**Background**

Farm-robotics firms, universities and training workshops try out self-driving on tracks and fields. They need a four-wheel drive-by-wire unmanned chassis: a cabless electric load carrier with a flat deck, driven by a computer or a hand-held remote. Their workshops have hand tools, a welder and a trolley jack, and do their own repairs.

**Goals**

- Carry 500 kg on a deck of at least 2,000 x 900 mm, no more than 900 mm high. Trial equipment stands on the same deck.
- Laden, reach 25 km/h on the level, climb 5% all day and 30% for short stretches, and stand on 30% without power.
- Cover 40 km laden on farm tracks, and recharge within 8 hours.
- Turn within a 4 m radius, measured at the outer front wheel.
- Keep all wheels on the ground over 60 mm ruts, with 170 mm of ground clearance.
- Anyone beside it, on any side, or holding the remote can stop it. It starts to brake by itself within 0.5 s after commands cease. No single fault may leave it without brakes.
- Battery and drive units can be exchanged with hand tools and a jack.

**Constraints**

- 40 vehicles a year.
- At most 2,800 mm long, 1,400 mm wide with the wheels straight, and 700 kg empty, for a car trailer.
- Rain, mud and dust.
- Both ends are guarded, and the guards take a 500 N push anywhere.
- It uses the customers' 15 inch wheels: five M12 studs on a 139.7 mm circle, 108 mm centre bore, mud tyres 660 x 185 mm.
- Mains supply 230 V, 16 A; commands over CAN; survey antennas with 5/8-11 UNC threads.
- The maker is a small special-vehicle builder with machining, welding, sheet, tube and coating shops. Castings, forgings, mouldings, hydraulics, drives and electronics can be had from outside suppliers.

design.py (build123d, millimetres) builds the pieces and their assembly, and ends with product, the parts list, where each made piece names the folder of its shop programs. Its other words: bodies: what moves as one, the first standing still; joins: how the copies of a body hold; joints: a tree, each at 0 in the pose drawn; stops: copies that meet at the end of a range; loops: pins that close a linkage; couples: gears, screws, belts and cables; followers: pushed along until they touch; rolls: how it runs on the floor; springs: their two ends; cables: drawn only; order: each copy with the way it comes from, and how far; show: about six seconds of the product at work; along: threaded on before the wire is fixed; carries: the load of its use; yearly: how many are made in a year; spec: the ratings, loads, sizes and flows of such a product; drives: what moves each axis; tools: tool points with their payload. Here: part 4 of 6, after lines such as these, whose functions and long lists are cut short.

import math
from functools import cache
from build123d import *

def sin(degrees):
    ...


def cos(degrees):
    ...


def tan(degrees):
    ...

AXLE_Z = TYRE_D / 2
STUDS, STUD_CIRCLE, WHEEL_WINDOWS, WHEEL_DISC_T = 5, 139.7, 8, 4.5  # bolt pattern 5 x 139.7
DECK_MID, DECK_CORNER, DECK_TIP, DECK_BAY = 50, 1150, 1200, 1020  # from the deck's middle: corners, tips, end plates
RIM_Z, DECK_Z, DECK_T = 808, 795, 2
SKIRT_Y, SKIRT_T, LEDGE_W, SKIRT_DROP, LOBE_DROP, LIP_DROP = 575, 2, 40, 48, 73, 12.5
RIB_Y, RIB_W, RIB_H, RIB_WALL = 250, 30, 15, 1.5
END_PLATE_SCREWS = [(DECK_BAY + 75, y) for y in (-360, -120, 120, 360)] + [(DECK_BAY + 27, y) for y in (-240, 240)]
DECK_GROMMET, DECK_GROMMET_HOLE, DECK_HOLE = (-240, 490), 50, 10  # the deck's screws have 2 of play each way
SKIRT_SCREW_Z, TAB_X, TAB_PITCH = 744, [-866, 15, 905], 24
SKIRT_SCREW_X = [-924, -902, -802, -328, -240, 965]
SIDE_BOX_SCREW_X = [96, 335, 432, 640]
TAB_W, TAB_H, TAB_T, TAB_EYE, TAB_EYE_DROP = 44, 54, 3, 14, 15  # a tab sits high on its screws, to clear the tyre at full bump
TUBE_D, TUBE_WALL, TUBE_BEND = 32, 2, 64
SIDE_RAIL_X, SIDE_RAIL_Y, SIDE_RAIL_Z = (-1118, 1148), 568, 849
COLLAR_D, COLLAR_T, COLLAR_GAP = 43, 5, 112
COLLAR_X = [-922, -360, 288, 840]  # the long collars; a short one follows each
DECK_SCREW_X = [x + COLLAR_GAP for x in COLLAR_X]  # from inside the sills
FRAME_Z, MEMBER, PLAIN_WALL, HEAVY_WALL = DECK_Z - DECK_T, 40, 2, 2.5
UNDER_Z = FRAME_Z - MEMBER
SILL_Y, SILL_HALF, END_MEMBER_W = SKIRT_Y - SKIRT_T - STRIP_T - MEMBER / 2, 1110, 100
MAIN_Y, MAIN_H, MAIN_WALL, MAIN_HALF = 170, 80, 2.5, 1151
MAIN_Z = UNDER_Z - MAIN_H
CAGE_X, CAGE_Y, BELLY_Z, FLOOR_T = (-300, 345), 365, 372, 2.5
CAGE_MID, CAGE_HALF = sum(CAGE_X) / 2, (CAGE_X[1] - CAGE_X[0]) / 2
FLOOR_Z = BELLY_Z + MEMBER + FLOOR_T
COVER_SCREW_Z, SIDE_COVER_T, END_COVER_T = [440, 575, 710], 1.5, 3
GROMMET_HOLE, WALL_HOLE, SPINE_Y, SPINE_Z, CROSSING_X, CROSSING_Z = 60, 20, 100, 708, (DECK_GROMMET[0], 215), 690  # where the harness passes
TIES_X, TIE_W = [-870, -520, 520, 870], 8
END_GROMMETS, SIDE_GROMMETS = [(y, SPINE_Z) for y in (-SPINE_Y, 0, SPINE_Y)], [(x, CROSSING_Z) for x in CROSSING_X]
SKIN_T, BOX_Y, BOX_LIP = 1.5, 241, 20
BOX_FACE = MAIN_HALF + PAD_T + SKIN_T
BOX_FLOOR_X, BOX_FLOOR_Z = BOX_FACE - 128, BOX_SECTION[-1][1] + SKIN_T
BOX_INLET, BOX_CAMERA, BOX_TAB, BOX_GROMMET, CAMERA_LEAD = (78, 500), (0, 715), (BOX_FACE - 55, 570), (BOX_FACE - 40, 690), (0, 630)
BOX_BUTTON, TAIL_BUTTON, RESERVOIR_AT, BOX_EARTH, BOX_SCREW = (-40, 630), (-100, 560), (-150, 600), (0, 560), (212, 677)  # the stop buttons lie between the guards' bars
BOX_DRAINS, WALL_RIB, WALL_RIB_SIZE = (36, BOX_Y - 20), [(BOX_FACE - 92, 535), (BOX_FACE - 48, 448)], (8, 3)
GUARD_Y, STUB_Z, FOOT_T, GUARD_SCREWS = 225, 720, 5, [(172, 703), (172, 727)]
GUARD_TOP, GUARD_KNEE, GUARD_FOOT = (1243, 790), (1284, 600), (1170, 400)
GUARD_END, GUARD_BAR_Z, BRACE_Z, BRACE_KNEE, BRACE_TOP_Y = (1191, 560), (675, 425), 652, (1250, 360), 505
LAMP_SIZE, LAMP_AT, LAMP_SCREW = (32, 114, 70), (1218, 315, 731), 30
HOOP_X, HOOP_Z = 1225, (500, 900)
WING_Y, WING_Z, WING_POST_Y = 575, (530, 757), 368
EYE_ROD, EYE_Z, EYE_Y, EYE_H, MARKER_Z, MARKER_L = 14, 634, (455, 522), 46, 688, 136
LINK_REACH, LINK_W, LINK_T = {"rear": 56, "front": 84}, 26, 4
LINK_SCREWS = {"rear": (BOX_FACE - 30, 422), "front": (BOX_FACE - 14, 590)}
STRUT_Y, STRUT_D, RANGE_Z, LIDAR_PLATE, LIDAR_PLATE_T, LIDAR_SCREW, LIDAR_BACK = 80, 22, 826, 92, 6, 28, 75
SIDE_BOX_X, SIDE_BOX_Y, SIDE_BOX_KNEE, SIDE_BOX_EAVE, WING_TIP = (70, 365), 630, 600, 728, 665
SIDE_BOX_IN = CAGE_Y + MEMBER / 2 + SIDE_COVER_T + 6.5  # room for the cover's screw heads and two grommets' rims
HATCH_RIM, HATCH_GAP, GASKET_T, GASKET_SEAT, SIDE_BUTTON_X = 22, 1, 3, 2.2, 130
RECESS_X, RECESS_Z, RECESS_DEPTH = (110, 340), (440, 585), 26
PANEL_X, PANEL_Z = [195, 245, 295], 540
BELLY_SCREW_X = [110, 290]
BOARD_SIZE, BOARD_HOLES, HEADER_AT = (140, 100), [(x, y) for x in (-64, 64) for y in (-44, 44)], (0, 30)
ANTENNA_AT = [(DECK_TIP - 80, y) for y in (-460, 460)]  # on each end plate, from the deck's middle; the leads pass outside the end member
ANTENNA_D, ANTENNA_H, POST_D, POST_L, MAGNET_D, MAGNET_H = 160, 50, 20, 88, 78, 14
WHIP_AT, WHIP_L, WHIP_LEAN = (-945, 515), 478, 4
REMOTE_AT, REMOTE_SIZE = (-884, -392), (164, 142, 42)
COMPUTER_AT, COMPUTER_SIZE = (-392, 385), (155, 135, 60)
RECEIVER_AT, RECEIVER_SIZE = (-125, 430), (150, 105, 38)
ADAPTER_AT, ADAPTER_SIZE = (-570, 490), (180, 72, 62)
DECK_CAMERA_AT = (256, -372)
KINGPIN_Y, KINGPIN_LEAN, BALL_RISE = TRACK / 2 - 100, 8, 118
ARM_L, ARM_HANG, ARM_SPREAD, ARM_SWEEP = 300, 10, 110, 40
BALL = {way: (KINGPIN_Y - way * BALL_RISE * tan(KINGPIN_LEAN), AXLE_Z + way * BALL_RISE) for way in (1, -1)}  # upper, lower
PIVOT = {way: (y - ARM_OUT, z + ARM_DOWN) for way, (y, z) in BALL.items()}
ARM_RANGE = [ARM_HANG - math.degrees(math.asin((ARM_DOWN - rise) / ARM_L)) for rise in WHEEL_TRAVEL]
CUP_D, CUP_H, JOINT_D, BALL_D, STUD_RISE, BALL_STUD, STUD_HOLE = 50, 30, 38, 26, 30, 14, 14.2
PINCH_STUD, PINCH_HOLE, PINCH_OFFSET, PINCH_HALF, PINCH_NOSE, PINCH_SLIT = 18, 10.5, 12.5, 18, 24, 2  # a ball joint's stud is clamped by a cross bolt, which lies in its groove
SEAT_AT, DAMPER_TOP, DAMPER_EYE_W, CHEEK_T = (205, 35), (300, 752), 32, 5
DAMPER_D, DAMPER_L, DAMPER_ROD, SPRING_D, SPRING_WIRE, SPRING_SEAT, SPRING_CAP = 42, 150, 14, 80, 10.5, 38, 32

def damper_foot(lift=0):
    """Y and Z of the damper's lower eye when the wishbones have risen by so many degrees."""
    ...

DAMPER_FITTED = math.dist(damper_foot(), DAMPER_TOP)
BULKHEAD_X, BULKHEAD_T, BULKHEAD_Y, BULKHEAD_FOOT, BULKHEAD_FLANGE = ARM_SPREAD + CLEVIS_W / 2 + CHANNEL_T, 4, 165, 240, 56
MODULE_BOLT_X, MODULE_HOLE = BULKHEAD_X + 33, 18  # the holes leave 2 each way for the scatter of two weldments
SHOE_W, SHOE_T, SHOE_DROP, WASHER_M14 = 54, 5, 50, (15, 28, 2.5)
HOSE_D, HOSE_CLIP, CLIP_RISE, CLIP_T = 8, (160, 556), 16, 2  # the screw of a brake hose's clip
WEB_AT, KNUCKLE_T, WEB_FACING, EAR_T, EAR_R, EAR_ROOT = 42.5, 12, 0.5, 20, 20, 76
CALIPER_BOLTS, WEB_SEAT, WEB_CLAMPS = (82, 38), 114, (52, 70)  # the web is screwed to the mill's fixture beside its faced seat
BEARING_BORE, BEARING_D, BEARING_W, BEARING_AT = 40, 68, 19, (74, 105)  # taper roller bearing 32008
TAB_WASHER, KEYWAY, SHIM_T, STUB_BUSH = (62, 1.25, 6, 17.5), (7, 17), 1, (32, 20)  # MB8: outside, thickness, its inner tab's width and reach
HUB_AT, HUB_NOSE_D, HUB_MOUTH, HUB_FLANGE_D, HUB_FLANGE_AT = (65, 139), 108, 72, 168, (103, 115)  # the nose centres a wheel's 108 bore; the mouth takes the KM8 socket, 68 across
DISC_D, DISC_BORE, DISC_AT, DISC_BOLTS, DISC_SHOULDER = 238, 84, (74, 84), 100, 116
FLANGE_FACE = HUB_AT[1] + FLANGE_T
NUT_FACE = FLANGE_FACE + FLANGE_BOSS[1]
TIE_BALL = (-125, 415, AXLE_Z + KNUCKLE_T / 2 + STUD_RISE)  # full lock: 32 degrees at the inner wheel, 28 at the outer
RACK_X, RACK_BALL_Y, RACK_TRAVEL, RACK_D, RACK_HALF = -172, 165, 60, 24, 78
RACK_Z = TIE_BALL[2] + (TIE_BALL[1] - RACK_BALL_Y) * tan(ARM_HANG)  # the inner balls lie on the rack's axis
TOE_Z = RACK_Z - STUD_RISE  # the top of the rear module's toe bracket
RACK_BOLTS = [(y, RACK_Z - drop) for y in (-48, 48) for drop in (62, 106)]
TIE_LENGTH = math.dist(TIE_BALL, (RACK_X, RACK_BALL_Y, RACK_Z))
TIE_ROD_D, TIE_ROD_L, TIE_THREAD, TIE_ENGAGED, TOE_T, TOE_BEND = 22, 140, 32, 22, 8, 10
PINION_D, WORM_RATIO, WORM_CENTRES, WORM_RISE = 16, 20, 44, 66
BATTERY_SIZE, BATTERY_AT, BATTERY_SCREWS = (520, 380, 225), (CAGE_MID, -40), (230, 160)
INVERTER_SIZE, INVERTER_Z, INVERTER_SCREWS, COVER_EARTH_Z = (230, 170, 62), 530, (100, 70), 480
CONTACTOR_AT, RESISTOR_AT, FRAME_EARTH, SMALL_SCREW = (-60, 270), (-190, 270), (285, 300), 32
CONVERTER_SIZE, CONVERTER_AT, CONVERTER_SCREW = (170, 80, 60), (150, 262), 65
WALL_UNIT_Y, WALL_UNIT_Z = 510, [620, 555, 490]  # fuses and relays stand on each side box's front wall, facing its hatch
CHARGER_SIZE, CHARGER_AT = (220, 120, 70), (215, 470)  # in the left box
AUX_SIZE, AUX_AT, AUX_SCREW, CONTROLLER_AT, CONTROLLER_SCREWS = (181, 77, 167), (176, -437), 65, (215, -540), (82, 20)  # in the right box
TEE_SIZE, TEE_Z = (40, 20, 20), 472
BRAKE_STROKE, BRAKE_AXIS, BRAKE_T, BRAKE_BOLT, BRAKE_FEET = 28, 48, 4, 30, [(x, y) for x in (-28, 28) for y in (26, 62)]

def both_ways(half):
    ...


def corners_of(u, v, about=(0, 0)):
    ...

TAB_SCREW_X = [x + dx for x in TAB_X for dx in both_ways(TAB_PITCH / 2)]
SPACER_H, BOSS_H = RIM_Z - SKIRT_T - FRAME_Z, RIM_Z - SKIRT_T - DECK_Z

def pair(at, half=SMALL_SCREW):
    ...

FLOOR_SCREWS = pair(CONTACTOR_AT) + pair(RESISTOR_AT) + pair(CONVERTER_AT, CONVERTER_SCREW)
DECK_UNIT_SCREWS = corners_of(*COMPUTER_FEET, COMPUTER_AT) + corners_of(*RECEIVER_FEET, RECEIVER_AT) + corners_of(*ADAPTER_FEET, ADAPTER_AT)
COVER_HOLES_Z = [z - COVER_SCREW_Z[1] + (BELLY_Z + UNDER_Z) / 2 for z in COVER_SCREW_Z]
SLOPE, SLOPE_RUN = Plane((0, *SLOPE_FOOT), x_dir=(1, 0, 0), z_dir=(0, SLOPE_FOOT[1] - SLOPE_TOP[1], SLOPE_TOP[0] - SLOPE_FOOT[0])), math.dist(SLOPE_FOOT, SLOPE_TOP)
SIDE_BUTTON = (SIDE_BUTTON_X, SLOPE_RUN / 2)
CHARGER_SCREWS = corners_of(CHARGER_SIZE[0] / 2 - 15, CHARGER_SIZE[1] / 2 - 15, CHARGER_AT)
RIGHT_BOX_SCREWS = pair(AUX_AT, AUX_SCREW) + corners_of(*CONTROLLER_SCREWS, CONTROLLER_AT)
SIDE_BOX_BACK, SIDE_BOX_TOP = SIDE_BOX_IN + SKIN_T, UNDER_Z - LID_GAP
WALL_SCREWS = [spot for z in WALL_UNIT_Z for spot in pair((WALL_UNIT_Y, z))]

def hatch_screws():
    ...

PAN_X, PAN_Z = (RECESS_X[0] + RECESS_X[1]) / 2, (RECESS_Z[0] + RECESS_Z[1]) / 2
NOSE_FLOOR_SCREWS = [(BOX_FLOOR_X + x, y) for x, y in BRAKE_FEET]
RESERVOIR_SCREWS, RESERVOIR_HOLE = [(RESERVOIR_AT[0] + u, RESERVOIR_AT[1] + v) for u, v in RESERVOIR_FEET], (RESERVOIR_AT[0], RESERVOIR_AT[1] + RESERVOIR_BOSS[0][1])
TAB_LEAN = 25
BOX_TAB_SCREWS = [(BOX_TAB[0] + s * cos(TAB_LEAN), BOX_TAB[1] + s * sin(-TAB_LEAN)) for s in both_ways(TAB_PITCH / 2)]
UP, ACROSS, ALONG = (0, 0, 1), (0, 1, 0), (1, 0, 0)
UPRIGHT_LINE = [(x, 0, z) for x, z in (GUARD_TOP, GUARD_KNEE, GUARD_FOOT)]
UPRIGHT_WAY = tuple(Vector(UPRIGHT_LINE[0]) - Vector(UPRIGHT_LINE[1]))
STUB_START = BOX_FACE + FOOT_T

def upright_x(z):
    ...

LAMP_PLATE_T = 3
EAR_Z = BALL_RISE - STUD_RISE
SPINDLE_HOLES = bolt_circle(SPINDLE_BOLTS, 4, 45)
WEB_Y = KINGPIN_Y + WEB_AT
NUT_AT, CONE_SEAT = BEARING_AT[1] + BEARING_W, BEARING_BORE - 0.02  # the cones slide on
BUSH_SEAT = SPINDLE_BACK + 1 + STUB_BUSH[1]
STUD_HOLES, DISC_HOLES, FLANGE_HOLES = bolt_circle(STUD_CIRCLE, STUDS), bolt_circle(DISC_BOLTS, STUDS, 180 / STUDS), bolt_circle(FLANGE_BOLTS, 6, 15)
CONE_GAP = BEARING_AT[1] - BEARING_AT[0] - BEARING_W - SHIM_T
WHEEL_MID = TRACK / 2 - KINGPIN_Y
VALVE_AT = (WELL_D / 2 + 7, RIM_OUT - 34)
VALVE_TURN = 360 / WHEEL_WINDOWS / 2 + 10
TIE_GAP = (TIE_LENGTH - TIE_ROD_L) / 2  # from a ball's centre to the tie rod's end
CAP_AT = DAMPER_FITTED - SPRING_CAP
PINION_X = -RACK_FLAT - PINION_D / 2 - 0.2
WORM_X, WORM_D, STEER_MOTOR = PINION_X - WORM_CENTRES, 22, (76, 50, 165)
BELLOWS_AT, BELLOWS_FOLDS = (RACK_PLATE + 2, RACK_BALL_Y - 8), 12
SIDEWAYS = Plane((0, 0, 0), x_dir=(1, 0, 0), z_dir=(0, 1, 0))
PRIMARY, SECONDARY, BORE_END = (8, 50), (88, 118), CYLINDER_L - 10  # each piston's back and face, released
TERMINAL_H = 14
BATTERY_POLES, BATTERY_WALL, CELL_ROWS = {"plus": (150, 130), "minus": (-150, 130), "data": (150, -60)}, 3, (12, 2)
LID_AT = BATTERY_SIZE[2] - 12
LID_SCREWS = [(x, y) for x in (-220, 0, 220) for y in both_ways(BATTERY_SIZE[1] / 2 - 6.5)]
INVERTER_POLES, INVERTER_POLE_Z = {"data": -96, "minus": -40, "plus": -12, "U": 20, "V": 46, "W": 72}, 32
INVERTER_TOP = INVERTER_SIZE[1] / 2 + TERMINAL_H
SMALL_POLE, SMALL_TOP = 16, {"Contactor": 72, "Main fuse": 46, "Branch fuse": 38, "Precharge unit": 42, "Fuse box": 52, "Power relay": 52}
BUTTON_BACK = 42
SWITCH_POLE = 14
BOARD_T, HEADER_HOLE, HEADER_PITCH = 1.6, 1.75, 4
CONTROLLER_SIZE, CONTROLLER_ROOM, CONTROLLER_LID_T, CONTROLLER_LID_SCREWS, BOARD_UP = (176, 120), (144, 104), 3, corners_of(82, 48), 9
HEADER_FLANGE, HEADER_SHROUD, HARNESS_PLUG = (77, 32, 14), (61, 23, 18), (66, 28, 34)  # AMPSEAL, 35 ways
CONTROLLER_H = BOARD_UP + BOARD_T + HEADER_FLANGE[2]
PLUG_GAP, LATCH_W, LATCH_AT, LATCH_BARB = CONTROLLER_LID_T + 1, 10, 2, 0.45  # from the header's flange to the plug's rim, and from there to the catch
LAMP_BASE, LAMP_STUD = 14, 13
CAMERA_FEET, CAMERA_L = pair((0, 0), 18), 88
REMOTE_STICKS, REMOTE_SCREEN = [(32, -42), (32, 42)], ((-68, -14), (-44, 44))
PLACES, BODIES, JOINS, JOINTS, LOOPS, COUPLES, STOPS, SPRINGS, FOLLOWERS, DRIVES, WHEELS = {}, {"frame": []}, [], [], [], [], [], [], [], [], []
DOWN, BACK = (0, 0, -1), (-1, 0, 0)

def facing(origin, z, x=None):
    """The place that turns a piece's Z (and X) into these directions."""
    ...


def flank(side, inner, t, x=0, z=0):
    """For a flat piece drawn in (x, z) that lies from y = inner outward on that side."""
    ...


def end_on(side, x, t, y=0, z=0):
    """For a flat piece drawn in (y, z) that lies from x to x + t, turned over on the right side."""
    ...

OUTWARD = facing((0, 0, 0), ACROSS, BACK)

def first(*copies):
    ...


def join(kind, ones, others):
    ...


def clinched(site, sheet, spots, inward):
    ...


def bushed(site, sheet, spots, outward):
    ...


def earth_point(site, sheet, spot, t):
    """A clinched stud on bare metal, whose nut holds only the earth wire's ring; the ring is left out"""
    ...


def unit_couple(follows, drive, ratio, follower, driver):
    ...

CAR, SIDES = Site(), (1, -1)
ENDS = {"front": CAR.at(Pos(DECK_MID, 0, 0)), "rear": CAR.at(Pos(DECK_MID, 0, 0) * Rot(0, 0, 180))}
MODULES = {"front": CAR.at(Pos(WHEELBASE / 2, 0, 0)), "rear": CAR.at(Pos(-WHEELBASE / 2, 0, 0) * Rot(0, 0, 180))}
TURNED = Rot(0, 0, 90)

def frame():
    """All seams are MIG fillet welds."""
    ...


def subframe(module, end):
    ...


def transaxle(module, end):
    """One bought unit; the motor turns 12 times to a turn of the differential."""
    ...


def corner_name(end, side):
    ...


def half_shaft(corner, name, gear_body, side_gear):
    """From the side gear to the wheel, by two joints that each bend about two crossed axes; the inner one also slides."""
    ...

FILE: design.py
def knuckle(corner, name, hand):
    """The steering arm lies on the side toward the vehicle's middle, the caliper on the other."""
    upright = corner.at(body=f"{name} knuckle")
    fixed = upright.at(Pos(0, KINGPIN_Y, AXLE_Z) * OUTWARD)
    turning = fixed.at(body=f"{name} wheel")
    web = fixed.put("Knuckle web", Pos(0, 0, WEB_AT))
    ears = {1: upright.put("Upper ear", Pos(0, WEB_Y, AXLE_Z + EAR_Z - EAR_T)), -1: upright.put("Lower ear", Pos(0, WEB_Y, AXLE_Z - EAR_Z))}
    lugs = [*ears.values(), upright.put("Steering arm", Pos(0, WEB_Y, AXLE_Z) * Rot(0, 90 - 90 * hand, 0) * Pos(0, 0, -KNUCKLE_T / 2))]
    spindle, bush = fixed.put("Spindle"), fixed.put("Stub bush", Pos(0, 0, BUSH_SEAT - STUB_BUSH[1]))
    join("weld", web, lugs)
    join("press", bush, spindle)
    steps = [first(web), fixed.step(lugs, DOWN, 30), *fixed.group(f"{name} spindle", [first(spindle), fixed.step(bush, DOWN, 30)], UP, 30),
             fixed.screws("Screw M10x22", [(u, v, WEB_AT) for u, v in SPINDLE_HOLES], DOWN)]
    hub, seal = turning.put("Hub"), turning.put("Hub seal", Pos(0, 0, HUB_AT[0]))
    studs = [turning.put("Wheel stud", Pos(u, v, 0)) for u, v in STUD_HOLES]
    hub_steps = [first(hub), turning.step(studs, DOWN, 80)]
    for place, way in ((Pos(0, 0, BEARING_AT[0]), DOWN), (Pos(0, 0, NUT_AT) * Rot(180, 0, 0), UP)):
        cup, cone = turning.put("Bearing cup", place), fixed.put("Bearing cone", place)
        join("press", cup, hub)
        if way == UP:
            hub_steps += [fixed.step(fixed.put(piece, Pos(0, 0, BEARING_AT[1] - below)), UP, 60) for piece, below in (("Cone spacer", CONE_GAP + SHIM_T), ("Bearing shim", SHIM_T))]
        hub_steps.append(turning.step([cup, cone], way, 50))
    join("press", hub, studs + [seal])
    hub_steps += [turning.step(seal, DOWN, 20), turning.step(turning.put("Brake disc"), DOWN, 40), turning.screws("Screw M8x25", [(u, v, DISC_AT[0]) for u, v in DISC_HOLES], DOWN)]
    brake = fixed.at(Rot(0, 0, 90 + 90 * hand))
    steps += [*fixed.group(f"{name} hub", hub_steps, UP, 90), fixed.step(fixed.put("Tab washer", Pos(0, 0, NUT_AT)), UP, 30), fixed.step(fixed.put("Spindle nut", Pos(0, 0, NUT_AT + TAB_WASHER[1])), UP, 30),
              brake.step(brake.put("Caliper"), ALONG, 80), brake.screws("Screw M10x25", [(CALIPER_BOLTS[0], v, WEB_AT) for v in both_ways(CALIPER_BOLTS[1])], DOWN)]
    fixed.joint(f"{name} wheel", "hinge", f"{name} knuckle", (0, 0, WHEEL_MID), Vector(fixed.way(*UP)).Y * Vector(UP))
    flange, cap = turning.put("Drive flange"), turning.put("Hub cap")
    join("press", cap, flange)
    closing = [turning.step(flange, UP, 50), turning.screws("Screw M8x25", [(u, v, FLANGE_FACE) for u, v in FLANGE_HOLES], UP),
               turning.screws("Axle nut", [(0, 0, NUT_FACE)], UP), turning.step(cap, UP, 40)]
    tyre = turning.put("Tyre", Pos(0, 0, WHEEL_MID))
    WHEELS.append([f"{name} wheel", tyre])
    valve = turning.put("Valve", Rot(0, 0, VALVE_TURN) * Pos(VALVE_AT[0], 0, VALVE_AT[1]))
    wheel = [turning.step([turning.put("Wheel"), tyre, valve], UP, 260), turning.screws("Wheel nut", [(u, v, HUB_FLANGE_AT[1] + WHEEL_DISC_T) for u, v in STUD_HOLES], UP, 80)]
    return corner.group(f"{name} knuckle unit", steps, ACROSS, 220) + closing, wheel, ears


def wishbone(corner, name, way, ear):
    """The upper (1) or the lower (-1) one; its ball stud points toward the axle, and is pinched in the knuckle's ear."""
    body = f"{name} {'upper' if way > 0 else 'lower'} arm"
    arm = corner.at(Pos(0, *PIVOT[way]) * Rot(-ARM_HANG, 0, 0), body)
    at_ball = Pos(0, ARM_L, 0) * Rot(0, 90 - 90 * way, 0)
    cup, steps, legs, pressed = arm.put("Wishbone cup", at_ball), [], [], []
    for side in SIDES:
        at_eye = Pos(side * ARM_SPREAD, 0, 0) * Rot(0, 90, 0)
        leg, eye = arm.put("Wishbone leg", Rot(0, 90 - 90 * side, 0)), arm.put("Wishbone eye", at_eye)
        bush = [arm.put("Bush shell", at_eye), arm.put("Bush rubber", at_eye), arm.put("Bush sleeve", at_eye, "frame")]
        join("weld", leg, [cup, eye])
        join("press", bush[0], eye)
        legs.append(leg)
        steps += [arm.step(leg, (side * sin(ARM_SWEEP), -cos(ARM_SWEEP), 0), 40), arm.step(eye, (0, -1, 0), 40)]
        pressed.append(arm.step(bush, (side, 0, 0), 60))
    if way > 0:
        seat = arm.put("Seat tube", facing((0, SEAT_AT[0], 0), ALONG, DOWN))
        cheeks = [arm.put("Seat cheek", end_on(1, x, CHEEK_T, SEAT_AT[0])) for x in (DAMPER_EYE_W / 2, -DAMPER_EYE_W / 2 - CHEEK_T)]
        join("weld", seat, legs + cheeks)
        steps += arm.group(f"{name} damper seat", [first(seat), arm.step(cheeks[0], ALONG, 80), arm.step(cheeks[1], BACK, 80)], (0, -1, 0), 40)
    housing, stud = arm.put("Ball joint", at_ball), corner.put("Ball stud", Pos(0, *BALL[way]) * Rot(0, 90 - 90 * way, 0), f"{name} knuckle")
    clip = arm.put("Circlip", at_ball * Pos(0, 0, CUP_H / 2))
    join("press", housing, cup)
    join("snap", clip, housing)
    join("clamp", ear, stud)
    corner.joint(body, "hinge", "frame", (0, *PIVOT[way]), ALONG, **({"range": ARM_RANGE} if way < 0 else {}))
    steps = corner.group(body, [first(cup), *steps, *pressed, arm.step([housing, stud], (0, 0, -way), 60), arm.step(clip, (0, 0, way), 15)], path=[(0, 0, way * 72), (0, 420, 0)])
    upright, pinch = corner.at(body=f"{name} knuckle"), (BALL[way][0] - PINCH_OFFSET, AXLE_Z + way * (EAR_Z - EAR_T / 2))
    steps += [upright.screws("Bolt M10x50", [(PINCH_HALF, *pinch)], ALONG, 60), upright.screws("Nut M10", [(-PINCH_HALF, *pinch)], BACK, 24)]
    for side in SIDES:
        steps += [corner.screws("Nut M12", [(side * (2 * ARM_SPREAD - BULKHEAD_X), *PIVOT[way])], (-side, 0, 0), 2, then=(0, 60, 0)),
                  corner.screws("Bolt M12x75", [(side * (BULKHEAD_X + BULKHEAD_T), *PIVOT[way])], (side, 0, 0), 90)]
    return steps


def damper(corner, name):
    foot, top = (0, *damper_foot()), (0, *DAMPER_TOP)
    unit = corner.at(facing(foot, Vector(top) - Vector(foot), ALONG), f"{name} damper")
    rod_body = f"{name} damper rod"
    body, spring, rod, rubber = unit.put("Damper body"), unit.put("Coil spring", Pos(0, 0, SPRING_SEAT), rod_body), unit.put("Damper rod", body=rod_body), unit.put("Bump rubber", body=rod_body)
    unit.joint(unit.body, "hinge", f"{name} upper arm", (0, 0, 0), ALONG)
    unit.joint(rod_body, "slide", unit.body, (0, 0, DAMPER_L), UP)
    LOOPS.append({"between": [rod_body, "frame"], "at": corner.point(*top), "axis": corner.way(*ALONG)})
    SPRINGS.append({"copy": spring, "from": [unit.body, unit.point(0, 0, SPRING_SEAT)], "to": [rod_body, unit.point(0, 0, CAP_AT)]})
    STOPS.extend({"joint": f"{name} lower arm", "at": at, "between": [body, other]} for at, other in zip(ARM_RANGE, (rod, rubber)))
    eyes = [unit.put(piece, Pos(0, 0, z) * Rot(0, 90, 0), on) for z, bodies in ((0, (unit.body, f"{name} upper arm")), (DAMPER_FITTED, (rod_body, "frame"))) for piece, on in zip(("Damper bush", "Damper sleeve"), bodies)]
    steps, cheek = [corner.step([body, spring, rod, rubber, *eyes], ACROSS, 200)], DAMPER_EYE_W / 2 + CHEEK_T
    for site, (_, y, z) in ((corner, top), (corner.at(body=f"{name} upper arm"), foot)):
        steps += [site.screws("Bolt M12x60", [(cheek, y, z)], ALONG, 65), site.screws("Nut M12", [(-cheek, y, z)], BACK, 24)]
    return steps


def tie_rod_site(corner, name, hand, anchor):
    """Z runs from the inner ball to the outer one."""
    inner, outer = (hand * RACK_X, RACK_BALL_Y, RACK_Z), (hand * TIE_BALL[0], *TIE_BALL[1:])
    along = (Vector(outer) - Vector(inner)).normalized()
    rod = corner.at(facing(inner, along, Vector(UP) - along * along.Z), f"{name} tie rod")
    rod.joint(rod.body, "ball", anchor, (0, 0, 0), UP)
    LOOPS.append({"between": [rod.body, f"{name} knuckle"], "type": "ball", "at": corner.point(*outer)})
    return rod


def rod_end_fitted(rod, piece, lock, way, body):
    """Screwed into the inner (1) or the outer (-1) end of a tie rod. Gives its steps, and that of its stud's nut."""
    ball_at, nut_at = (0, TIE_GAP - 7) if way > 0 else (TIE_LENGTH, TIE_GAP + TIE_ROD_L)
    stud = CAR.at(Pos(*rod.point(0, 0, ball_at)), body)
    end = [rod.put(piece, facing((0, 0, ball_at), ALONG, (0, 0, way))), stud.put(f"{piece} stud")]
    steps = rod.group(f"{rod.body} end {1 + (way < 0)}", [first(*end), rod.step(rod.put(lock, Pos(0, 0, nut_at)), (0, 0, way), 40)], (0, 0, -way), 30)
    return steps, stud.screws("Nut M14", [(0, 0, -STUD_RISE - (TOE_T if way > 0 else KNUCKLE_T))], DOWN)


def toe_link(corner, name, hand):
    """Dropped into the toe bracket and the steering arm; the toe is set on the vehicle, and two lock nuts keep it."""
    rod = tie_rod_site(corner, name, hand, "frame")
    built = [first(rod.put("Tie rod", Pos(0, 0, TIE_GAP)))]
    (inner, inner_nut), (outer, outer_nut) = rod_end_fitted(rod, "Rod end", "Thin nut M14", 1, "frame"), rod_end_fitted(rod, "Fine rod end", "Fine nut M14", -1, f"{name} knuckle")
    return [*corner.group(rod.body, built + inner + outer, path=[(0, 0, 34), (0, 26, 0), (-hand * 200, 0, 0)]), inner_nut, outer_nut]


def rack_screws(module, thickness):
    inside = -BULKHEAD_X
    return [module.screws("Screw M10x25", [(inside - BULKHEAD_T - thickness, y, z) for y, z in RACK_BOLTS], BACK, 40), module.screws("Nut M10", [(inside, y, z) for y, z in RACK_BOLTS], ALONG, 18)]


def steering_rack(module, corners):
    """Gets its tie rods on the bench, and is lowered with their studs into the steering arms."""
    unit = module.at(Pos(RACK_X, 0, RACK_Z))
    at_worm = Pos(WORM_X, 0, WORM_RISE) * Location(SIDEWAYS)
    housing, bar, pinion = unit.put("Rack housing"), unit.put("Rack bar", body="steering"), unit.put("Steering pinion", Pos(PINION_X, 0, 0), "steering pinion")
    motor, rotor = unit.put("Steering motor", at_worm), unit.put("Steering rotor", at_worm, "steering rotor")
    bellows = [unit.put("Rack bellows", facing((0, 0, 0), (0, side, 0))) for side in SIDES]
    unit.joint("steering", "slide", "frame", (0, 0, 0), ACROSS, range=list(both_ways(RACK_TRAVEL)))
    unit.joint("steering pinion", "hinge", "frame", (PINION_X, 0, 0), UP)
    unit.joint("steering rotor", "hinge", "frame", (WORM_X, 0, WORM_RISE), ACROSS)
    unit_couple("steering pinion", "steering", 360 / math.pi / PINION_D, pinion, bar)
    unit_couple("steering rotor", "steering pinion", WORM_RATIO, rotor, pinion)
    DRIVES.append({"joint": "steering", "by": [motor, rotor], "rated": 2500, "peak": 5000, "speed": 50})
    SPRINGS.extend({"copy": boot, "from": ["frame", unit.point(0, side * BELLOWS_AT[0], 0)], "to": ["steering", unit.point(0, side * BELLOWS_AT[1], 0)]} for side, boot in zip(SIDES, bellows))
    rods = {side: tie_rod_site(corner, corner_name("front", side), side, "steering") for side, corner in corners.items()}
    built, nuts = [first(housing, bar, pinion, motor, rotor, *bellows, *[rod.put("Rack stud") for rod in rods.values()])], []
    for side, rod in rods.items():
        built += [rod.step(rod.put("Thin nut M14", Pos(0, 0, TIE_GAP - 7)), UP, 40), rod.step(rod.put("Tie rod", Pos(0, 0, TIE_GAP)), UP, 30)]
        fitted, nut = rod_end_fitted(rod, "Fine rod end", "Fine nut M14", -1, f"{corner_name('front', side)} knuckle")
        built, nuts = built + fitted, nuts + [nut]
    return [*module.group("steering rack", built, path=[(0, 0, 34), (-200, 0, 0)]), *rack_screws(module, 8), *nuts]


def axle_module(end):
    """Built on the bench, and bolted under the main rails by four bolts. Gives its steps, and those that fit its wheels."""
    module, wheels = MODULES[end], []
    steps = subframe(module, end)
    if end == "rear":
        steps += [module.step(module.put("Toe bracket", Pos(RACK_X, 0, TOE_Z)), BACK, 60), *rack_screws(module, TOE_T)]
    tee = module.put("Brake tee" if end == "front" else "Proportioning valve", facing((BULKHEAD_X + BULKHEAD_T, 0, TEE_Z), ALONG, ACROSS))
    steps += [module.step(tee, ALONG, 20), module.screws("Screw M6x12", [(BULKHEAD_X, 0, TEE_Z)], BACK)]
    fitted, side_gears = transaxle(module, end)
    steps += fitted
    corners = {side: module.at(Rot(0, 0, 90 - 90 * side)) for side in SIDES}
    for side, corner in corners.items():
        name = corner_name(end, side)
        upright, wheel, ears = knuckle(corner, name, side)
        arms = wishbone(corner, name, -1, ears[-1]) + wishbone(corner, name, 1, ears[1])
        corner.joint(f"{name} knuckle", "ball", f"{name} lower arm", (0, *BALL[-1]), (0, -sin(KINGPIN_LEAN), cos(KINGPIN_LEAN)))
        LOOPS.append({"between": [f"{name} upper arm", f"{name} knuckle"], "type": "ball", "at": corner.point(0, *BALL[1])})
        steps += half_shaft(corner, name, *side_gears[side]) + upright + arms + damper(corner, name)
        wheels += wheel
        spot = BULKHEAD_X + BULKHEAD_T, side * HOSE_CLIP[0], HOSE_CLIP[1]
        steps += [module.step(module.put("Hose clip", facing(spot, ALONG, ACROSS)), ALONG, 20), module.screws("Screw M6x16", [Vector(spot) + (CLIP_T, 0, 0)], ALONG),
                  module.screws("Nut M6", [(BULKHEAD_X, *spot[1:])], BACK, 15)]
    steps += steering_rack(module, corners) if end == "front" else [step for side, corner in corners.items() for step in toe_link(corner, corner_name(end, side), side)]
    under = MAIN_Z - BULKHEAD_T - SHOE_T
    bolts = [module.screws(piece, [(x, y, z) for x, y in corners_of(MODULE_BOLT_X, MAIN_Y)], DOWN, 95) for piece, z in (("Washer M14", under), ("Bolt M14x35", under - WASHER_M14[2]))]
    return module.group(f"{end} module", steps, DOWN, 450) + bolts, wheels


def central_housing():
    battery = CAR.at(Pos(*BATTERY_AT, FLOOR_Z))
    under = FLOOR_Z - FLOOR_T
    pack = [first(battery.put("Battery case")), battery.step(battery.put("Battery cells"), UP, 220), battery.step(battery.put("Battery lid"), UP, 20),
            battery.screws("Screw M4x10", [(x, y, LID_AT + 3) for x, y in LID_SCREWS], UP)]
    steps = [*CAR.group("traction battery", pack, (0, -1, 0), 760),
             CAR.screws("Bolt M8x16", [(x, y, under) for x, y in corners_of(*BATTERY_SCREWS, BATTERY_AT)], DOWN)]
    for piece, at in (("Converter", CONVERTER_AT), ("Contactor", CONTACTOR_AT), ("Precharge unit", RESISTOR_AT)):
        steps.append({"put": [CAR.put(piece, Pos(*at, FLOOR_Z))], "path": [[0, 0, 20], [0, 350, 0]]})
    steps.append(CAR.screws("Screw M6x12", [(x, y, under) for x, y in FLOOR_SCREWS], DOWN))
    for way in SIDES:
        wall = CAR.at(facing((CAGE_MID + way * (CAGE_HALF + MEMBER / 2), 0, 0), (way, 0, 0), (0, way, 0)))
        cover, rings = wall.put("End cover"), [wall.put("End grommet", Pos(u, v, 0)) for u, v in END_GROMMETS]
        built = [first(cover), *earth_point(wall.at(Rot(0, 180, 0)), cover, (0, COVER_EARTH_Z, 0), END_COVER_T), wall.step(rings, UP, 20),
                 wall.step(wall.put("Inverter", Pos(0, INVERTER_Z, END_COVER_T)), UP, 30),
                 wall.screws("Screw M6x12", [(u, v, 0) for u, v in corners_of(*INVERTER_SCREWS, (0, INVERTER_Z))], DOWN)]
        steps += [*wall.group(f"end cover {1 + (way < 0)}", built, path=[(0, 0, 20), (0, -400, 0)]), wall.screws("Screw M6x12", [(u, v, END_COVER_T) for u in both_ways(CAGE_Y) for v in COVER_HOLES_Z], UP)]
    for side in SIDES:
        out, sheet = (0, side, 0), CAR.at(flank(side, CAGE_Y + MEMBER / 2, SIDE_COVER_T))
        cover, rings = sheet.put("Side cover"), [sheet.put("Side grommet", Pos(u, v, 0)) for u, v in SIDE_GROMMETS]
        steps += CAR.group(f"side cover {1 + (side < 0)}", [first(cover), CAR.step(rings, out, 20)], out, 60)
        steps.append(CAR.screws("Screw M6x12", [(x, side * (CAGE_Y + MEMBER / 2 + SIDE_COVER_T), z) for x in CAGE_X for z in COVER_HOLES_Z], out))
    return steps


def panel_devices(site, pieces, spots, outward, upright=UP):
    """22 mm devices on a sheet's outer face, each with its ring nut behind the sheet."""
    devices = [site.put(piece, facing(spot, outward, upright) * TURNED) for piece, spot in zip(pieces, spots)]
    return [site.step(devices, outward, 60), site.screws("Ring nut", [Vector(spot) - Vector(outward) * SKIN_T for spot in spots], -Vector(outward), 50)]


WALL_UNITS = {1: ("Main fuse", "Branch fuse", "Branch fuse"), -1: ("Power relay", "Fuse box", "Power relay")}
WALL_X, CONTROLLER = SIDE_BOX_X[1] - SKIN_T, CAR.at(Pos(*CONTROLLER_AT, BELLY_Z) * Rot(0, 0, 180))
PLUG_UP = CONTROLLER_H + PLUG_GAP


def controller():
    """The board in its sealed case, with one keyed plug."""
    unit = CONTROLLER
    board, header = unit.put("Control board", Pos(0, 0, BOARD_UP)), unit.put("Board header", Pos(*HEADER_AT, BOARD_UP + BOARD_T))
    harness = unit.put("Harness plug", Pos(*HEADER_AT, PLUG_UP))
    join("solder", header, board)
    join("snap", harness, header)
    return [first(unit.put("Controller case"), unit.put("Controller seal")), *unit.group("control board", [first(board), unit.step(header, UP, 20)], UP, 40),
            unit.screws("Screw M3x6", [(x, y, BOARD_UP + BOARD_T) for x, y in BOARD_HOLES], UP), unit.step(unit.put("Controller lid", Pos(0, 0, CONTROLLER_H)), UP, 30),
            unit.screws("Screw M4x10", [(x, y, CONTROLLER_H + CONTROLLER_LID_T) for x, y in CONTROLLER_LID_SCREWS], UP), unit.step(harness, UP, 30)]


def box_contents(side):
    """Everything goes in, and comes out again, by the hatch."""
    out, inward, back = (0, side, 0), (0, -side, 0), SIDE_BOX_Y - RECESS_DEPTH
    by_hatch = lambda lift, aside: [(0, 0, lift), (0, side * aside, 0), (-300, 0, 0)]
    steps = [CAR.step([CAR.put(piece, facing((WALL_X, side * WALL_UNIT_Y, z), BACK, out)) for piece, z in zip(WALL_UNITS[side], WALL_UNIT_Z)], BACK, 320),
             CAR.screws("Screw M6x12", [(SIDE_BOX_X[1], side * y, z) for y, z in WALL_SCREWS], ALONG)]
    if side > 0:
        switch = (2 * PAN_X - PANEL_X[1], back, PANEL_Z)
        steps += [{"put": [CAR.put("Charger", Pos(*CHARGER_AT, BELLY_Z))], "path": by_hatch(30, 15)},
                  CAR.step(CAR.put("Service switch", facing(switch, out, UP)), inward, 60), CAR.screws("Ring nut", [switch], out)]
    else:
        steps += [*CAR.group("controller", controller(), path=by_hatch(30, -5)), {"put": [CAR.put("Auxiliary battery", Pos(*AUX_AT, BELLY_Z))], "path": by_hatch(40, 26)},
                  *panel_devices(CAR, ("Key switch", "Push button", "Panel socket"), [(x, -back, PANEL_Z) for x in PANEL_X], out)]
    spot, outward, upright = [(x, side * y, z) for x, y, z in (SLOPE.from_local_coords(SIDE_BUTTON), -SLOPE.z_dir, SLOPE.y_dir)]
    steps += panel_devices(CAR, ["Stop button"], [spot], outward, upright)
    return [*steps, CAR.screws("Screw M6x12", [(x, y, BELLY_Z - SKIN_T) for x, y in (CHARGER_SCREWS if side > 0 else RIGHT_BOX_SCREWS)], DOWN)]


def side_box(side):
    """Welded tight all round. The harness is drawn in through its grommet, and connected by the open hatch."""
    inward, rear, rim_x = (0, -side, 0), SIDE_BOX_X[0], SIDE_BOX_X[0] + SKIN_T + GASKET_SEAT
    skin, at_back = CAR.put("Left box skin" if side > 0 else "Right box skin"), flank(side, SIDE_BOX_IN, SKIN_T)
    wall, rim, back = CAR.put("Side box wall", end_on(side, WALL_X, SKIN_T)), CAR.put("Hatch frame", end_on(side, rim_x, SKIN_T)), CAR.put("Side box back", at_back)
    pan = CAR.put("Service pan" if side > 0 else "Switch pan", facing((PAN_X, side * (SIDE_BOX_Y - SKIN_T - RECESS_DEPTH), PAN_Z), inward, (side, 0, 0)))
    lid = CAR.put("Side box lid", Pos(0, 0, SIDE_BOX_TOP - SKIN_T / 2) * Rot(90 - 90 * side, 0, 0) * Pos(0, 0, -SKIN_T / 2))
    gasket = CAR.put("Hatch gasket", end_on(side, rim_x - GASKET_T, GASKET_T))
    join("weld", skin, [wall, rim, back, pan, lid])
    join("weld", [lid, back], [wall, rim])
    join("weld", lid, back)
    join("glue", gasket, rim)
    nutted = [first(rim), clinched(CAR, rim, [(rim_x + SKIN_T, side * y, z) for y, z in hatch_screws()], ALONG)]
    steps = [first(skin), clinched(CAR, skin, [(x, side * (SILL_Y + MEMBER / 2 - SKIN_T), SKIRT_SCREW_Z) for x in SIDE_BOX_SCREW_X], inward),
             CAR.step(pan, inward, 40), CAR.step(wall, inward, 300), *CAR.group(f"hatch frame {1 + (side < 0)}", nutted, BACK, 30), CAR.step(back, inward, 60), CAR.step(lid, UP, 30),
             CAR.step(CAR.put("Side grommet", at_back * Pos(*SIDE_GROMMETS[1], 0)), inward, 20), CAR.step(gasket, BACK, 20), *box_contents(side)]
    return [*CAR.group(f"side box {1 + (side < 0)}", steps, path=[(0, 0, -22), (0, side * 300, 0)]), CAR.screws("Screw M6x12", [(x, side * CAGE_Y, BELLY_Z - SKIN_T) for x in BELLY_SCREW_X], DOWN),
            CAR.step(CAR.put("Hatch", end_on(side, rear, SKIN_T)), BACK, 30), CAR.screws("Black screw M6x10", [(rear, side * y, z) for y, z in hatch_screws()], BACK)]


BRAKE_UNIT = ENDS["front"].at(facing((BOX_FLOOR_X, 0, BOX_FLOOR_Z + BRAKE_AXIS), ACROSS, BACK))


def brake_unit(end):
    """The actuator pushes the master cylinder's piston; both hang on one bracket."""
    unit, behind = BRAKE_UNIT, BRAKE_UNIT.at(Pos(0, 0, BRAKE_T))
    bracket = end.put("Brake bracket", Pos(BOX_FLOOR_X, 0, BOX_FLOOR_Z))
    actuator = [unit.put("Brake actuator"), unit.put("Brake push rod", body="brake")]
    pistons = [behind.put("Brake piston", body="brake piston"), behind.put("Floating piston", body="floating piston")]
    springs = [behind.put("Primary spring", Pos(0, 0, PRIMARY[1])), behind.put("Return spring", Pos(0, 0, SECONDARY[1]))]
    cylinder = [behind.put("Master cylinder"), *pistons, *springs]
    unit.joint("brake", "slide", "frame", (0, 0, -50), UP, range=[0, BRAKE_STROKE])
    for body, piston, pusher, length, stroke in (("brake piston", pistons[0], actuator[1], PRIMARY, BRAKE_STROKE), ("floating piston", pistons[1], pistons[0], SECONDARY, BRAKE_STROKE / 2)):
        behind.joint(body, "slide", "frame", (0, 0, sum(length) / 2), UP, range=[0, stroke])
        FOLLOWERS.append({"joint": body, "between": [piston, pusher], "toward": -1})
    STOPS.append({"joint": "floating piston", "at": BRAKE_STROKE / 2, "between": [pistons[1], cylinder[0]]})
    for spring, (body, start), (other, stop) in zip(springs, (("brake piston", PRIMARY[1]), ("floating piston", SECONDARY[1])), (("floating piston", SECONDARY[0]), ("frame", BORE_END))):
        SPRINGS.append({"copy": spring, "from": [body, behind.point(0, 0, start)], "to": [other, behind.point(0, 0, stop)]})
    DRIVES.append({"joint": "brake", "by": actuator, "rated": 1200, "peak": 2000, "speed": 100})
    built = [first(bracket), clinched(end, bracket, [(x, y, BOX_FLOOR_Z + BRAKE_T) for x, y in NOSE_FLOOR_SCREWS], UP), unit.step(actuator, DOWN, 40), unit.step(cylinder, UP, 40), behind.screws("Screw M8x25", [(u, v, 10) for u, v in pair((0, 0), BRAKE_BOLT)], UP)]
    return [*end.group("brake unit", built, path=[(0, 0, 30), (-150, 0, 0)]), end.screws("Screw M6x12", [(x, y, BOX_FLOOR_Z - SKIN_T) for x, y in NOSE_FLOOR_SCREWS], DOWN)]


def end_housing(name):
    end, part = ENDS[name], "Nose" if name == "front" else "Tail"
    skin, steps = end.put(f"{part} skin"), []
    for side in SIDES:
        wall = end.put(f"{part} wall", flank(side, BOX_Y - SKIN_T, SKIN_T))
        join("weld", skin, wall)
        holes = [LINK_SCREWS[name], *(BOX_TAB_SCREWS if name == "rear" else [])]
        ribs = [end.put("Wall rib", flank(side, BOX_Y, WALL_RIB_SIZE[1]))] if name == "rear" else []
        join("weld", wall, ribs)
        steps += [*[end.step(piece, (0, side, 0), 30) for piece in (wall, *ribs)], clinched(end, wall, [(x, side * (BOX_Y - SKIN_T), z) for x, z in holes], (0, -side, 0))]
    steps.append(end.step([end.put("Wall grommet", flank(side, BOX_Y - SKIN_T, SKIN_T, *BOX_GROMMET)) for side in SIDES], ACROSS, 12))
    steps += [end.step(end.put("End camera", facing((BOX_FACE, *BOX_CAMERA), ALONG, ACROSS)), ALONG, 30),
              end.screws("Screw M4x10", [(BOX_FACE - SKIN_T, BOX_CAMERA[0] + u, BOX_CAMERA[1]) for u, _ in CAMERA_FEET], BACK)]
    if name == "front":
        steps += [*panel_devices(end, ["Stop button"], [(BOX_FACE, *BOX_BUTTON)], ALONG), *brake_unit(end),
                  end.step(end.put("Fluid reservoir", facing((BOX_FACE, *RESERVOIR_AT), ALONG, ACROSS)), ALONG, 30), end.screws("Screw M6x12", [(BOX_FACE - SKIN_T, y, z) for y, z in RESERVOIR_SCREWS], BACK)]
    else:
        steps += [*earth_point(end.at(facing((BOX_FACE - SKIN_T, *BOX_EARTH), BACK)), skin, (0, 0, 0), SKIN_T), *panel_devices(end, ["Charge inlet", "Stop button"], [(BOX_FACE, *BOX_INLET), (BOX_FACE, *TAIL_BUTTON)], ALONG),
                  bushed(end, skin, [(BOX_FACE, *CAMERA_LEAD)], ALONG)]
        for side in SIDES:
            steps += [end.step(end.put("Lashing tab", flank(side, BOX_Y, TAB_T) * Pos(*BOX_TAB, 0) * Rot(0, 0, -TAB_LEAN)), (0, side, 0), 20),
                      end.screws("Screw M6x12", [(x, side * (BOX_Y + TAB_T), z) for x, z in BOX_TAB_SCREWS], (0, side, 0))]
    return [*end.group(f"{name} housing", [first(skin), *steps], ALONG, 260), end.screws("Black screw M6x10", [(BOX_FACE, side * BOX_SCREW[0], BOX_SCREW[1]) for side in SIDES], ALONG)]


def guard_mounts(name, stub, uprights):
    """Gives the stubs and the steps that weld stubs, feet and links to a guard's uprights."""
    end, stubs, steps = ENDS[name], [], []
    for side, upright in zip(SIDES, uprights):
        stubs.append(end.put(stub, facing((STUB_START, side * GUARD_Y, STUB_Z), ALONG, ACROSS)))
        foot, link = end.put("Guard foot", end_on(side, BOX_FACE, FOOT_T)), end.put(f"{name.title()} link", flank(side, BOX_Y, LINK_T, *LINK_SCREWS[name]))
        join("weld", stubs[-1], [foot, upright])
        join("weld", link, upright)
        steps += [end.step(stubs[-1], BACK, 30), end.step(foot, BACK, 30), end.step(link, (0, side, 0), 30)]
    return stubs, steps


def guard_fitted(name, steps):
    end, (x, z) = ENDS[name], LINK_SCREWS[name]
    return [*end.group(f"{name} guard", steps, ALONG, 200), end.screws("Screw M8x20", [(STUB_START, side * y, z) for y, z in GUARD_SCREWS for side in SIDES], ALONG),
            *[end.screws("Screw M6x12", [(x, side * (BOX_Y + LINK_T), z)], (0, side, 0)) for side in SIDES]]

def rear_guard():
    end = ENDS["rear"]
    top, uprights = end.put("Guard top tube", Pos(0, 0, GUARD_TOP[1])), [end.put("Guard upright", Pos(0, side * GUARD_Y, 0)) for side in SIDES]
    leans = (UPRIGHT_WAY, Vector(UPRIGHT_LINE[1]) - Vector(UPRIGHT_LINE[2]))
    bars = [end.put("Guard bar", facing((upright_x(z), 0, z), ACROSS, lean)) for z, lean in zip(GUARD_BAR_Z, leans)]
    braces = [end.put("Right brace"), end.put("Left brace")]
    join("weld", uprights, bars)
    join("weld", top, uprights + braces)
    stubs, mounts = guard_mounts("rear", "Rear stub", uprights)
    steps = [first(uprights[0]), end.step(bars, (0, -1, 0), 40), end.step(uprights[1], (0, -1, 0), 40), end.step(braces[0], ACROSS, 40), end.step(braces[1], (0, -1, 0), 40), end.step(top, UP, 40), *mounts]
    lamps = []
    for side, upright, brace_tube, stub in zip(SIDES, uprights, braces, stubs):
        plate = end.put("Lamp plate", end_on(side, LAMP_AT[0] - LAMP_PLATE_T, LAMP_PLATE_T))
        join("weld", upright, brace_tube)
        join("weld", plate, stub)
        steps.append(end.step(plate, (0, side, 0), 25))
        lamp = end.at(end_on(side, LAMP_AT[0], 0, side * LAMP_AT[1], LAMP_AT[2]) * Rot(0, 90 - 90 * side, 0))
        sealed = [lamp.put("Lamp housing"), lamp.put("Lamp lens", Pos(0, 0, LAMP_BASE))]
        join("glue", *sealed)
        lamps += [lamp.step(sealed, UP, 80), lamp.screws("Nut M6", [(u, v, -LAMP_PLATE_T) for u, v in pair((0, 0), LAMP_SCREW)], DOWN)]
    return guard_fitted("rear", steps + lamps)


def front_guard():
    end = ENDS["front"]
    plane = end.at(Pos(HOOP_X, 0, 0))
    hoop = plane.put("Hoop")
    bars = [plane.put("Guard bar", facing((0, 0, z), ACROSS, UP)) for z in WING_Z]
    strut, plate = plane.put("Hoop strut", Pos(0, STRUT_Y, 0)), plane.put("Lidar plate", Pos(-LIDAR_BACK, 0, HOOP_Z[1] + TUBE_D / 2))
    join("weld", hoop, bars + [strut, plate])
    join("weld", strut, bars[1])
    steps = [first(hoop), plane.step(strut, DOWN, 30), plane.step(bars[1], DOWN, 300), plane.step(bars[0], DOWN, 80), plane.step(plate, UP, 30)]
    for side in SIDES:
        half = plane.at(Rot(0, 0, 90 - 90 * side))
        wing, post, eye = half.put("Bumper wing"), half.put("Wing post", Pos(0, WING_POST_Y, 0)), half.put("Strap loop")
        pin = half.put("Lashing pin", facing((0, WING_POST_Y + TUBE_D / 2, MARKER_Z), ACROSS))
        join("weld", wing, [hoop, post])
        join("weld", post, [eye, pin])
        steps += half.group(f"bumper wing {1 + (side < 0)}", [first(wing), half.step(post, (0, -1, 0), 180), half.step([eye, pin], ALONG, 40)], ACROSS, 40)
    steps += guard_mounts("front", "Front stub", [hoop, hoop])[1]
    lidar = plane.at(Pos(-LIDAR_BACK, 0, LIDAR_Z))
    steps += [lidar.step([lidar.put("Lidar"), lidar.put("Lidar cap")], UP, 30), lidar.screws("Screw M6x16", [(x, y, -LIDAR_PLATE_T) for x, y in pair((0, 0), LIDAR_SCREW)], DOWN),
              plane.step(plane.put("Range sensor", facing((0, STRUT_Y - STRUT_D / 2, RANGE_Z), (0, -1, 0), ALONG)), (0, -1, 0), 30),
              plane.screws("Screw M6x30", [(0, STRUT_Y + STRUT_D / 2, RANGE_Z)], ACROSS, 40)]
    return guard_fitted("front", steps)


LIDAR_Z = HOOP_Z[1] + TUBE_D / 2 + LIDAR_PLATE_T


def deck():
    sheet = CAR.put("Deck", Pos(DECK_MID, 0, FRAME_Z))
    ribs = [CAR.put("Deck rib", Pos(DECK_MID, side * RIB_Y, DECK_Z + RIB_H / 2)) for side in SIDES]
    join("weld", sheet, ribs)  # stitched
    rings = [CAR.step(CAR.put("Deck grommet", Pos(*DECK_GROMMET, FRAME_Z)), UP, 20), bushed(CAR, sheet, [(*DECK_CAMERA_AT, DECK_Z)], UP)]
    units = [CAR.put(piece, Pos(*at, DECK_Z)) for piece, at in (("Deck computer", COMPUTER_AT), ("Deck receiver", RECEIVER_AT), ("Power adapter", ADAPTER_AT))]
    steps = CAR.group("deck", [first(sheet), CAR.step(ribs, UP, 30), *rings, CAR.step(units, UP, 30), CAR.screws("Screw M4x10", [(x, y, FRAME_Z) for x, y in DECK_UNIT_SCREWS], DOWN)], UP, 60)
    for end in ENDS.values():
        plate = end.put("End plate", Pos(0, 0, RIM_Z))
        steps += [end.step(plate, UP, 80), bushed(end, plate, [(x, y, RIM_Z) for x, y in ANTENNA_AT], UP), end.screws("Black screw M6x10", [(x, y, RIM_Z) for x, y in END_PLATE_SCREWS], UP)]
    for side in SIDES:
        out = (0, side, 0)
        skirt = CAR.put("Left skirt" if side > 0 else "Right skirt", Pos(0, side * SKIRT_Y, RIM_Z))
        collars = [CAR.put(piece, end_on(side, x + gap - COLLAR_T / 2, COLLAR_T, side * SIDE_RAIL_Y, SIDE_RAIL_Z)) for x in COLLAR_X for piece, gap in (("Long collar", 0), ("Short collar", COLLAR_GAP))]
        rail = CAR.put("Side rail", facing((0, side * SIDE_RAIL_Y, SIDE_RAIL_Z), ALONG))
        bosses = [CAR.put("Ledge boss", Pos(x, side * SILL_Y, DECK_Z + BOSS_H) * Rot(180, 0, 0)) for x in DECK_SCREW_X]
        join("weld", collars, [skirt, rail])
        join("weld", skirt, bosses)
        steps += CAR.group(f"skirt {1 + (side < 0)}", [first(skirt), CAR.step(bosses, DOWN, 80), CAR.step(collars, UP, 60), CAR.step(rail, BACK, 2300)], UP, 100)
        steps += [CAR.screws("Screw M6x12", [(x, side * SILL_Y, FRAME_Z - HEAVY_WALL) for x in DECK_SCREW_X], DOWN, 210, then=(0, side * 150, 0)),
                  CAR.step([CAR.put("Lashing tab", flank(side, SKIRT_Y, TAB_T, x, SKIRT_SCREW_Z)) for x in TAB_X], out, 20),
                  CAR.screws("Bright screw M6x12", [(x, side * y, SKIRT_SCREW_Z) for places, y in ((SKIRT_SCREW_X + SIDE_BOX_SCREW_X[:3], SKIRT_Y), (TAB_SCREW_X, SKIRT_Y + TAB_T), (SIDE_BOX_SCREW_X[3:], SKIRT_Y - SKIRT_T)) for x in places], out)]
    return steps, sheet, units[1]


PLUGS = [(-262, 372, 0, 8), (-150, 440, RECEIVER_SIZE[2], -25), (-85, 432, RECEIVER_SIZE[2], 40)]  # x, y, above the deck, turned


def deck_equipment(sheet, receiver):
    steps = []
    for k, (end, x, y) in enumerate([(end, x, y) for end in ENDS.values() for x, y in ANTENNA_AT]):
        mast = end.at(Pos(x, y, RIM_Z))
        foot = mast.put("Magnetic foot")
        join("magnet", foot, f"End plate-{1 + k // 2}")
        steps += mast.group(f"antenna {k + 1}", [first(foot), mast.step(mast.put("Antenna post", Pos(0, 0, MAGNET_H)), UP, 30), mast.step(mast.put("Satellite antenna", Pos(0, 0, MAGNET_H + POST_L)), UP, 30)], UP, 60)
    standing = [CAR.put(piece, Pos(*at, DECK_Z)) for piece, at in (("Whip antenna", WHIP_AT), ("Deck camera", DECK_CAMERA_AT))]
    join("magnet", standing, sheet)
    plugs = [CAR.put("Power plug", Pos(x, y, DECK_Z + z) * Rot(0, 0, turn)) for x, y, z, turn in PLUGS]
    for plug, (_, _, z, _) in zip(plugs, PLUGS):
        join("rests", plug, receiver if z else sheet)
    remote = CAR.at(Pos(*REMOTE_AT, DECK_Z))
    handset = [remote.put("Remote control"), remote.put("Remote screen"), *[remote.put("Remote stick", Pos(u, v, REMOTE_SIZE[2] - 3)) for u, v in REMOTE_STICKS]]
    join("rests", handset[0], sheet)
    return steps + [CAR.step(standing, UP, 90), CAR.step(plugs, UP, 60), CAR.step(handset, UP, 90)]


def build_order():
    steps, wheels = frame() + central_housing(), []
    for end in MODULES:
        fitted, own_wheels = axle_module(end)
        steps, wheels = steps + fitted, wheels + own_wheels
    for side in SIDES:
        ties = [CAR.put("Cable tie", end_on(side, x, TIE_W)) for x in TIES_X]
        join("tie", ties, f"Main rail-{1 + (side < 0)}")
        steps += [{"put": ties, "in_place": "tied"}, *side_box(side)]
    top, sheet, receiver = deck()
    return steps + top + end_housing("rear") + rear_guard() + end_housing("front") + front_guard() + wheels + deck_equipment(sheet, receiver)


ORDER = build_order()


def copies(piece, shape):
    return [place * shape for place in PLACES[piece]]



ORANGE, RED, SHEATH, GREY, EARTH = "#e2701d rubber", "#b3261e rubber", "black rubber", "#77797c rubber", "#7fae2e rubber"
BEND_RADII, LANE = 3.7, 8  # a bend's radius in cable diameters; the pitch of the cables in a bundle
OUTER_LANES = {16: (-2.6, -2.6, -0.5), 17: (2.6, -2.6, -0.5), 18: (-2.4, -2.6, 0.6)}  # in pitches from a bundle's centre line
OVER_RAIL, UNDER_RAIL, SPINE_END = UNDER_Z + MEMBER / 2, MAIN_Z - 16, {1: 1080, -1: -980}
CABLES = []


def station(point, direction, body="frame"):
    return [body, [round(v, 2) + 0.0 for v in point], [round(v, 4) + 0.0 for v in Vector(direction).normalized()]]


def laid(d, corners):
    """Straight runs between corners, with an arc at each."""
    points = [Vector(c) for c in corners]
    ways = [(b - a).normalized() for a, b in zip(points, points[1:])]
    through = [station(points[0], ways[0])]
    for corner, into, on in zip(points[1:], ways, ways[1:]):
        half, radius = into.get_angle(on) / 2, BEND_RADII * d
        if half > 1:
            arc = [(corner - into * radius * tan(half), into), (corner + (on - into).normalized() * (radius / cos(half) - radius), into + on), (corner + on * radius * tan(half), on)]
            through += [station(*step) for step in (arc if half > 20 else arc[::2])]
    return through + [station(points[-1], ways[-1])]


def draped(points):
    """A free curve through the points."""
    p = [Vector(q) for q in points]
    return [station(b, (b - a).normalized() + (c - b).normalized()) for a, b, c in zip([p[0] * 2 - p[1], *p], p, [*p[1:], p[-1] * 2 - p[-2]])]


def cable(d, finish, *corners, then=()):
    CABLES.append({"d": d, "finish": finish, "through": (laid(d, corners) if corners else []) + list(then)})


def lane(k, *corners):
    """The corners of a bundle's centre line, shifted to the k-th of its sixteen cables, or to one that lies beside them."""
    shift = Vector(OUTER_LANES.get(k, (k % 4 - 1.5, k // 4 - 1.5, (k + k // 4) % 4 - 1.5))) * LANE
    return [tuple(Vector(c) + shift) for c in corners]


def crossing(x, side):
    """From outside a side cover, through its grommet and over the main rail, to the middle."""
    return [(x, side * y, z) for y, z in ((DECK_GROMMET[1] - 15 * (x > 0), CROSSING_Z), (CAGE_Y - 60, CROSSING_Z), (MAIN_Y + 70, OVER_RAIL), (SPINE_Y, OVER_RAIL), (SPINE_Y, SPINE_Z))]


def above(point, z):
    return point[0], point[1], z


def beside(point, x):
    return x, point[1], point[2]


def pole(at, name, way):
    return at[0] + way * SMALL_POLE, at[1], FLOOR_Z + SMALL_TOP[name]


def inverter_pole(way, name):
    return CAGE_MID + way * (CAGE_HALF + MEMBER / 2 + END_COVER_T + INVERTER_POLE_Z), way * INVERTER_POLES[name], INVERTER_Z + INVERTER_TOP


def device_back(side, k, up=0):
    return PAN_X - side * (PANEL_X[k] - PAN_X), side * (SIDE_BOX_Y - RECESS_DEPTH - BUTTON_BACK), PANEL_Z + up


def wall_pole(side, k, way):
    """A terminal of the k-th unit on a side box's front wall: the outer (1) or the inner (-1) one."""
    return WALL_X - SMALL_TOP[WALL_UNITS[side][k]], side * (WALL_UNIT_Y + way * SMALL_POLE), WALL_UNIT_Z[k]


def link(d, finish, start, end, reach=0):
    """A loop between two terminals on a front wall."""
    x = min(start[0], end[0]) - BEND_RADII * d - 4 - reach
    cable(d, finish, start, beside(start, x), beside(end, x), end)


def plug(k):
    """Where the k-th lead leaves the controller's plug."""
    return tuple(CONTROLLER.point(HEADER_AT[0] + 7.5 * (k % 8 - 3.5), HEADER_AT[1] + 7.5 * (k // 8 - 1), PLUG_UP + HARNESS_PLUG[2]))


def from_right_box(k, *start, corners=5):
    """Out of the right box, and over the right main rail."""
    way = lane(k, *crossing(CROSSING_X[1], -1)[:corners])
    return [*start, above(way[0], 600), *way]


def from_board(k, corners=5):
    return from_right_box(k, plug(k), above(plug(k), 470), corners=corners)


def across_to_deck(k):
    """On from the right main rail to the deck's grommet."""
    return [*to_left_box(k)[1::-1], *to_deck(k)]


def to_left_box(k):
    return lane(k, *crossing(CROSSING_X[1], 1)[::-1])


def to_deck(k):
    way = lane(k, *crossing(CROSSING_X[0], 1)[::-1])
    return [*way, above(way[-1], DECK_Z + 62 + 2 * k)]


def on_spine(k, side, x):
    return lane(k, (x, side * SPINE_Y, SPINE_Z))[0]


def through_wall(end, side, inside, shift=0):
    """Out of an end housing by a wall's grommet, from under the main rail."""
    x, z = BOX_GROMMET[0] + shift, BOX_GROMMET[1]
    return [inside, *(ENDS[end].point(x, side * y, height) for y, height in ((SPINE_Y + 20, MAIN_Z - 35), (BOX_Y - 30, MAIN_Z - 35), (BOX_Y - 30, z), (BOX_Y + 45, z)))]


PACK = {name: (BATTERY_AT[0] + x, BATTERY_AT[1] + y, FLOOR_Z + BATTERY_SIZE[2] + TERMINAL_H) for name, (x, y) in BATTERY_POLES.items()}
FUSE_IN, FUSE_OUT = (wall_pole(1, 0, way) for way in SIDES)
CONTACTOR_IN, CONTACTOR_OUT = (pole(CONTACTOR_AT, "Contactor", way) for way in SIDES)
SWITCH_IN, SWITCH_OUT = (beside(device_back(1, 1), device_back(1, 1)[0] + way * SWITCH_POLE) for way in SIDES)
TAIL, NOSE = ENDS["rear"].point, ENDS["front"].point
AUX_MINUS, AUX_PLUS = [(x, y, BELLY_Z + AUX_SIZE[2] + 8) for x, y in pair(AUX_AT, AUX_SCREW)]
STEERING_PLUG = lambda y: MODULES["front"].point(RACK_X + WORM_X, y, RACK_Z + WORM_RISE + STEER_MOTOR[0] / 2)


def converter_gland(u):
    return CONVERTER_AT[0] + u, CONVERTER_AT[1] - 28, FLOOR_Z + CONVERTER_SIZE[2]


def charger_gland(u):
    return CHARGER_AT[0] + u, CHARGER_AT[1] - 46, BELLY_Z + CHARGER_SIZE[2]


def fuse_way(u, v):
    return WALL_X - SMALL_TOP["Fuse box"] + 10, -WALL_UNIT_Y - u, WALL_UNIT_Z[1] + v
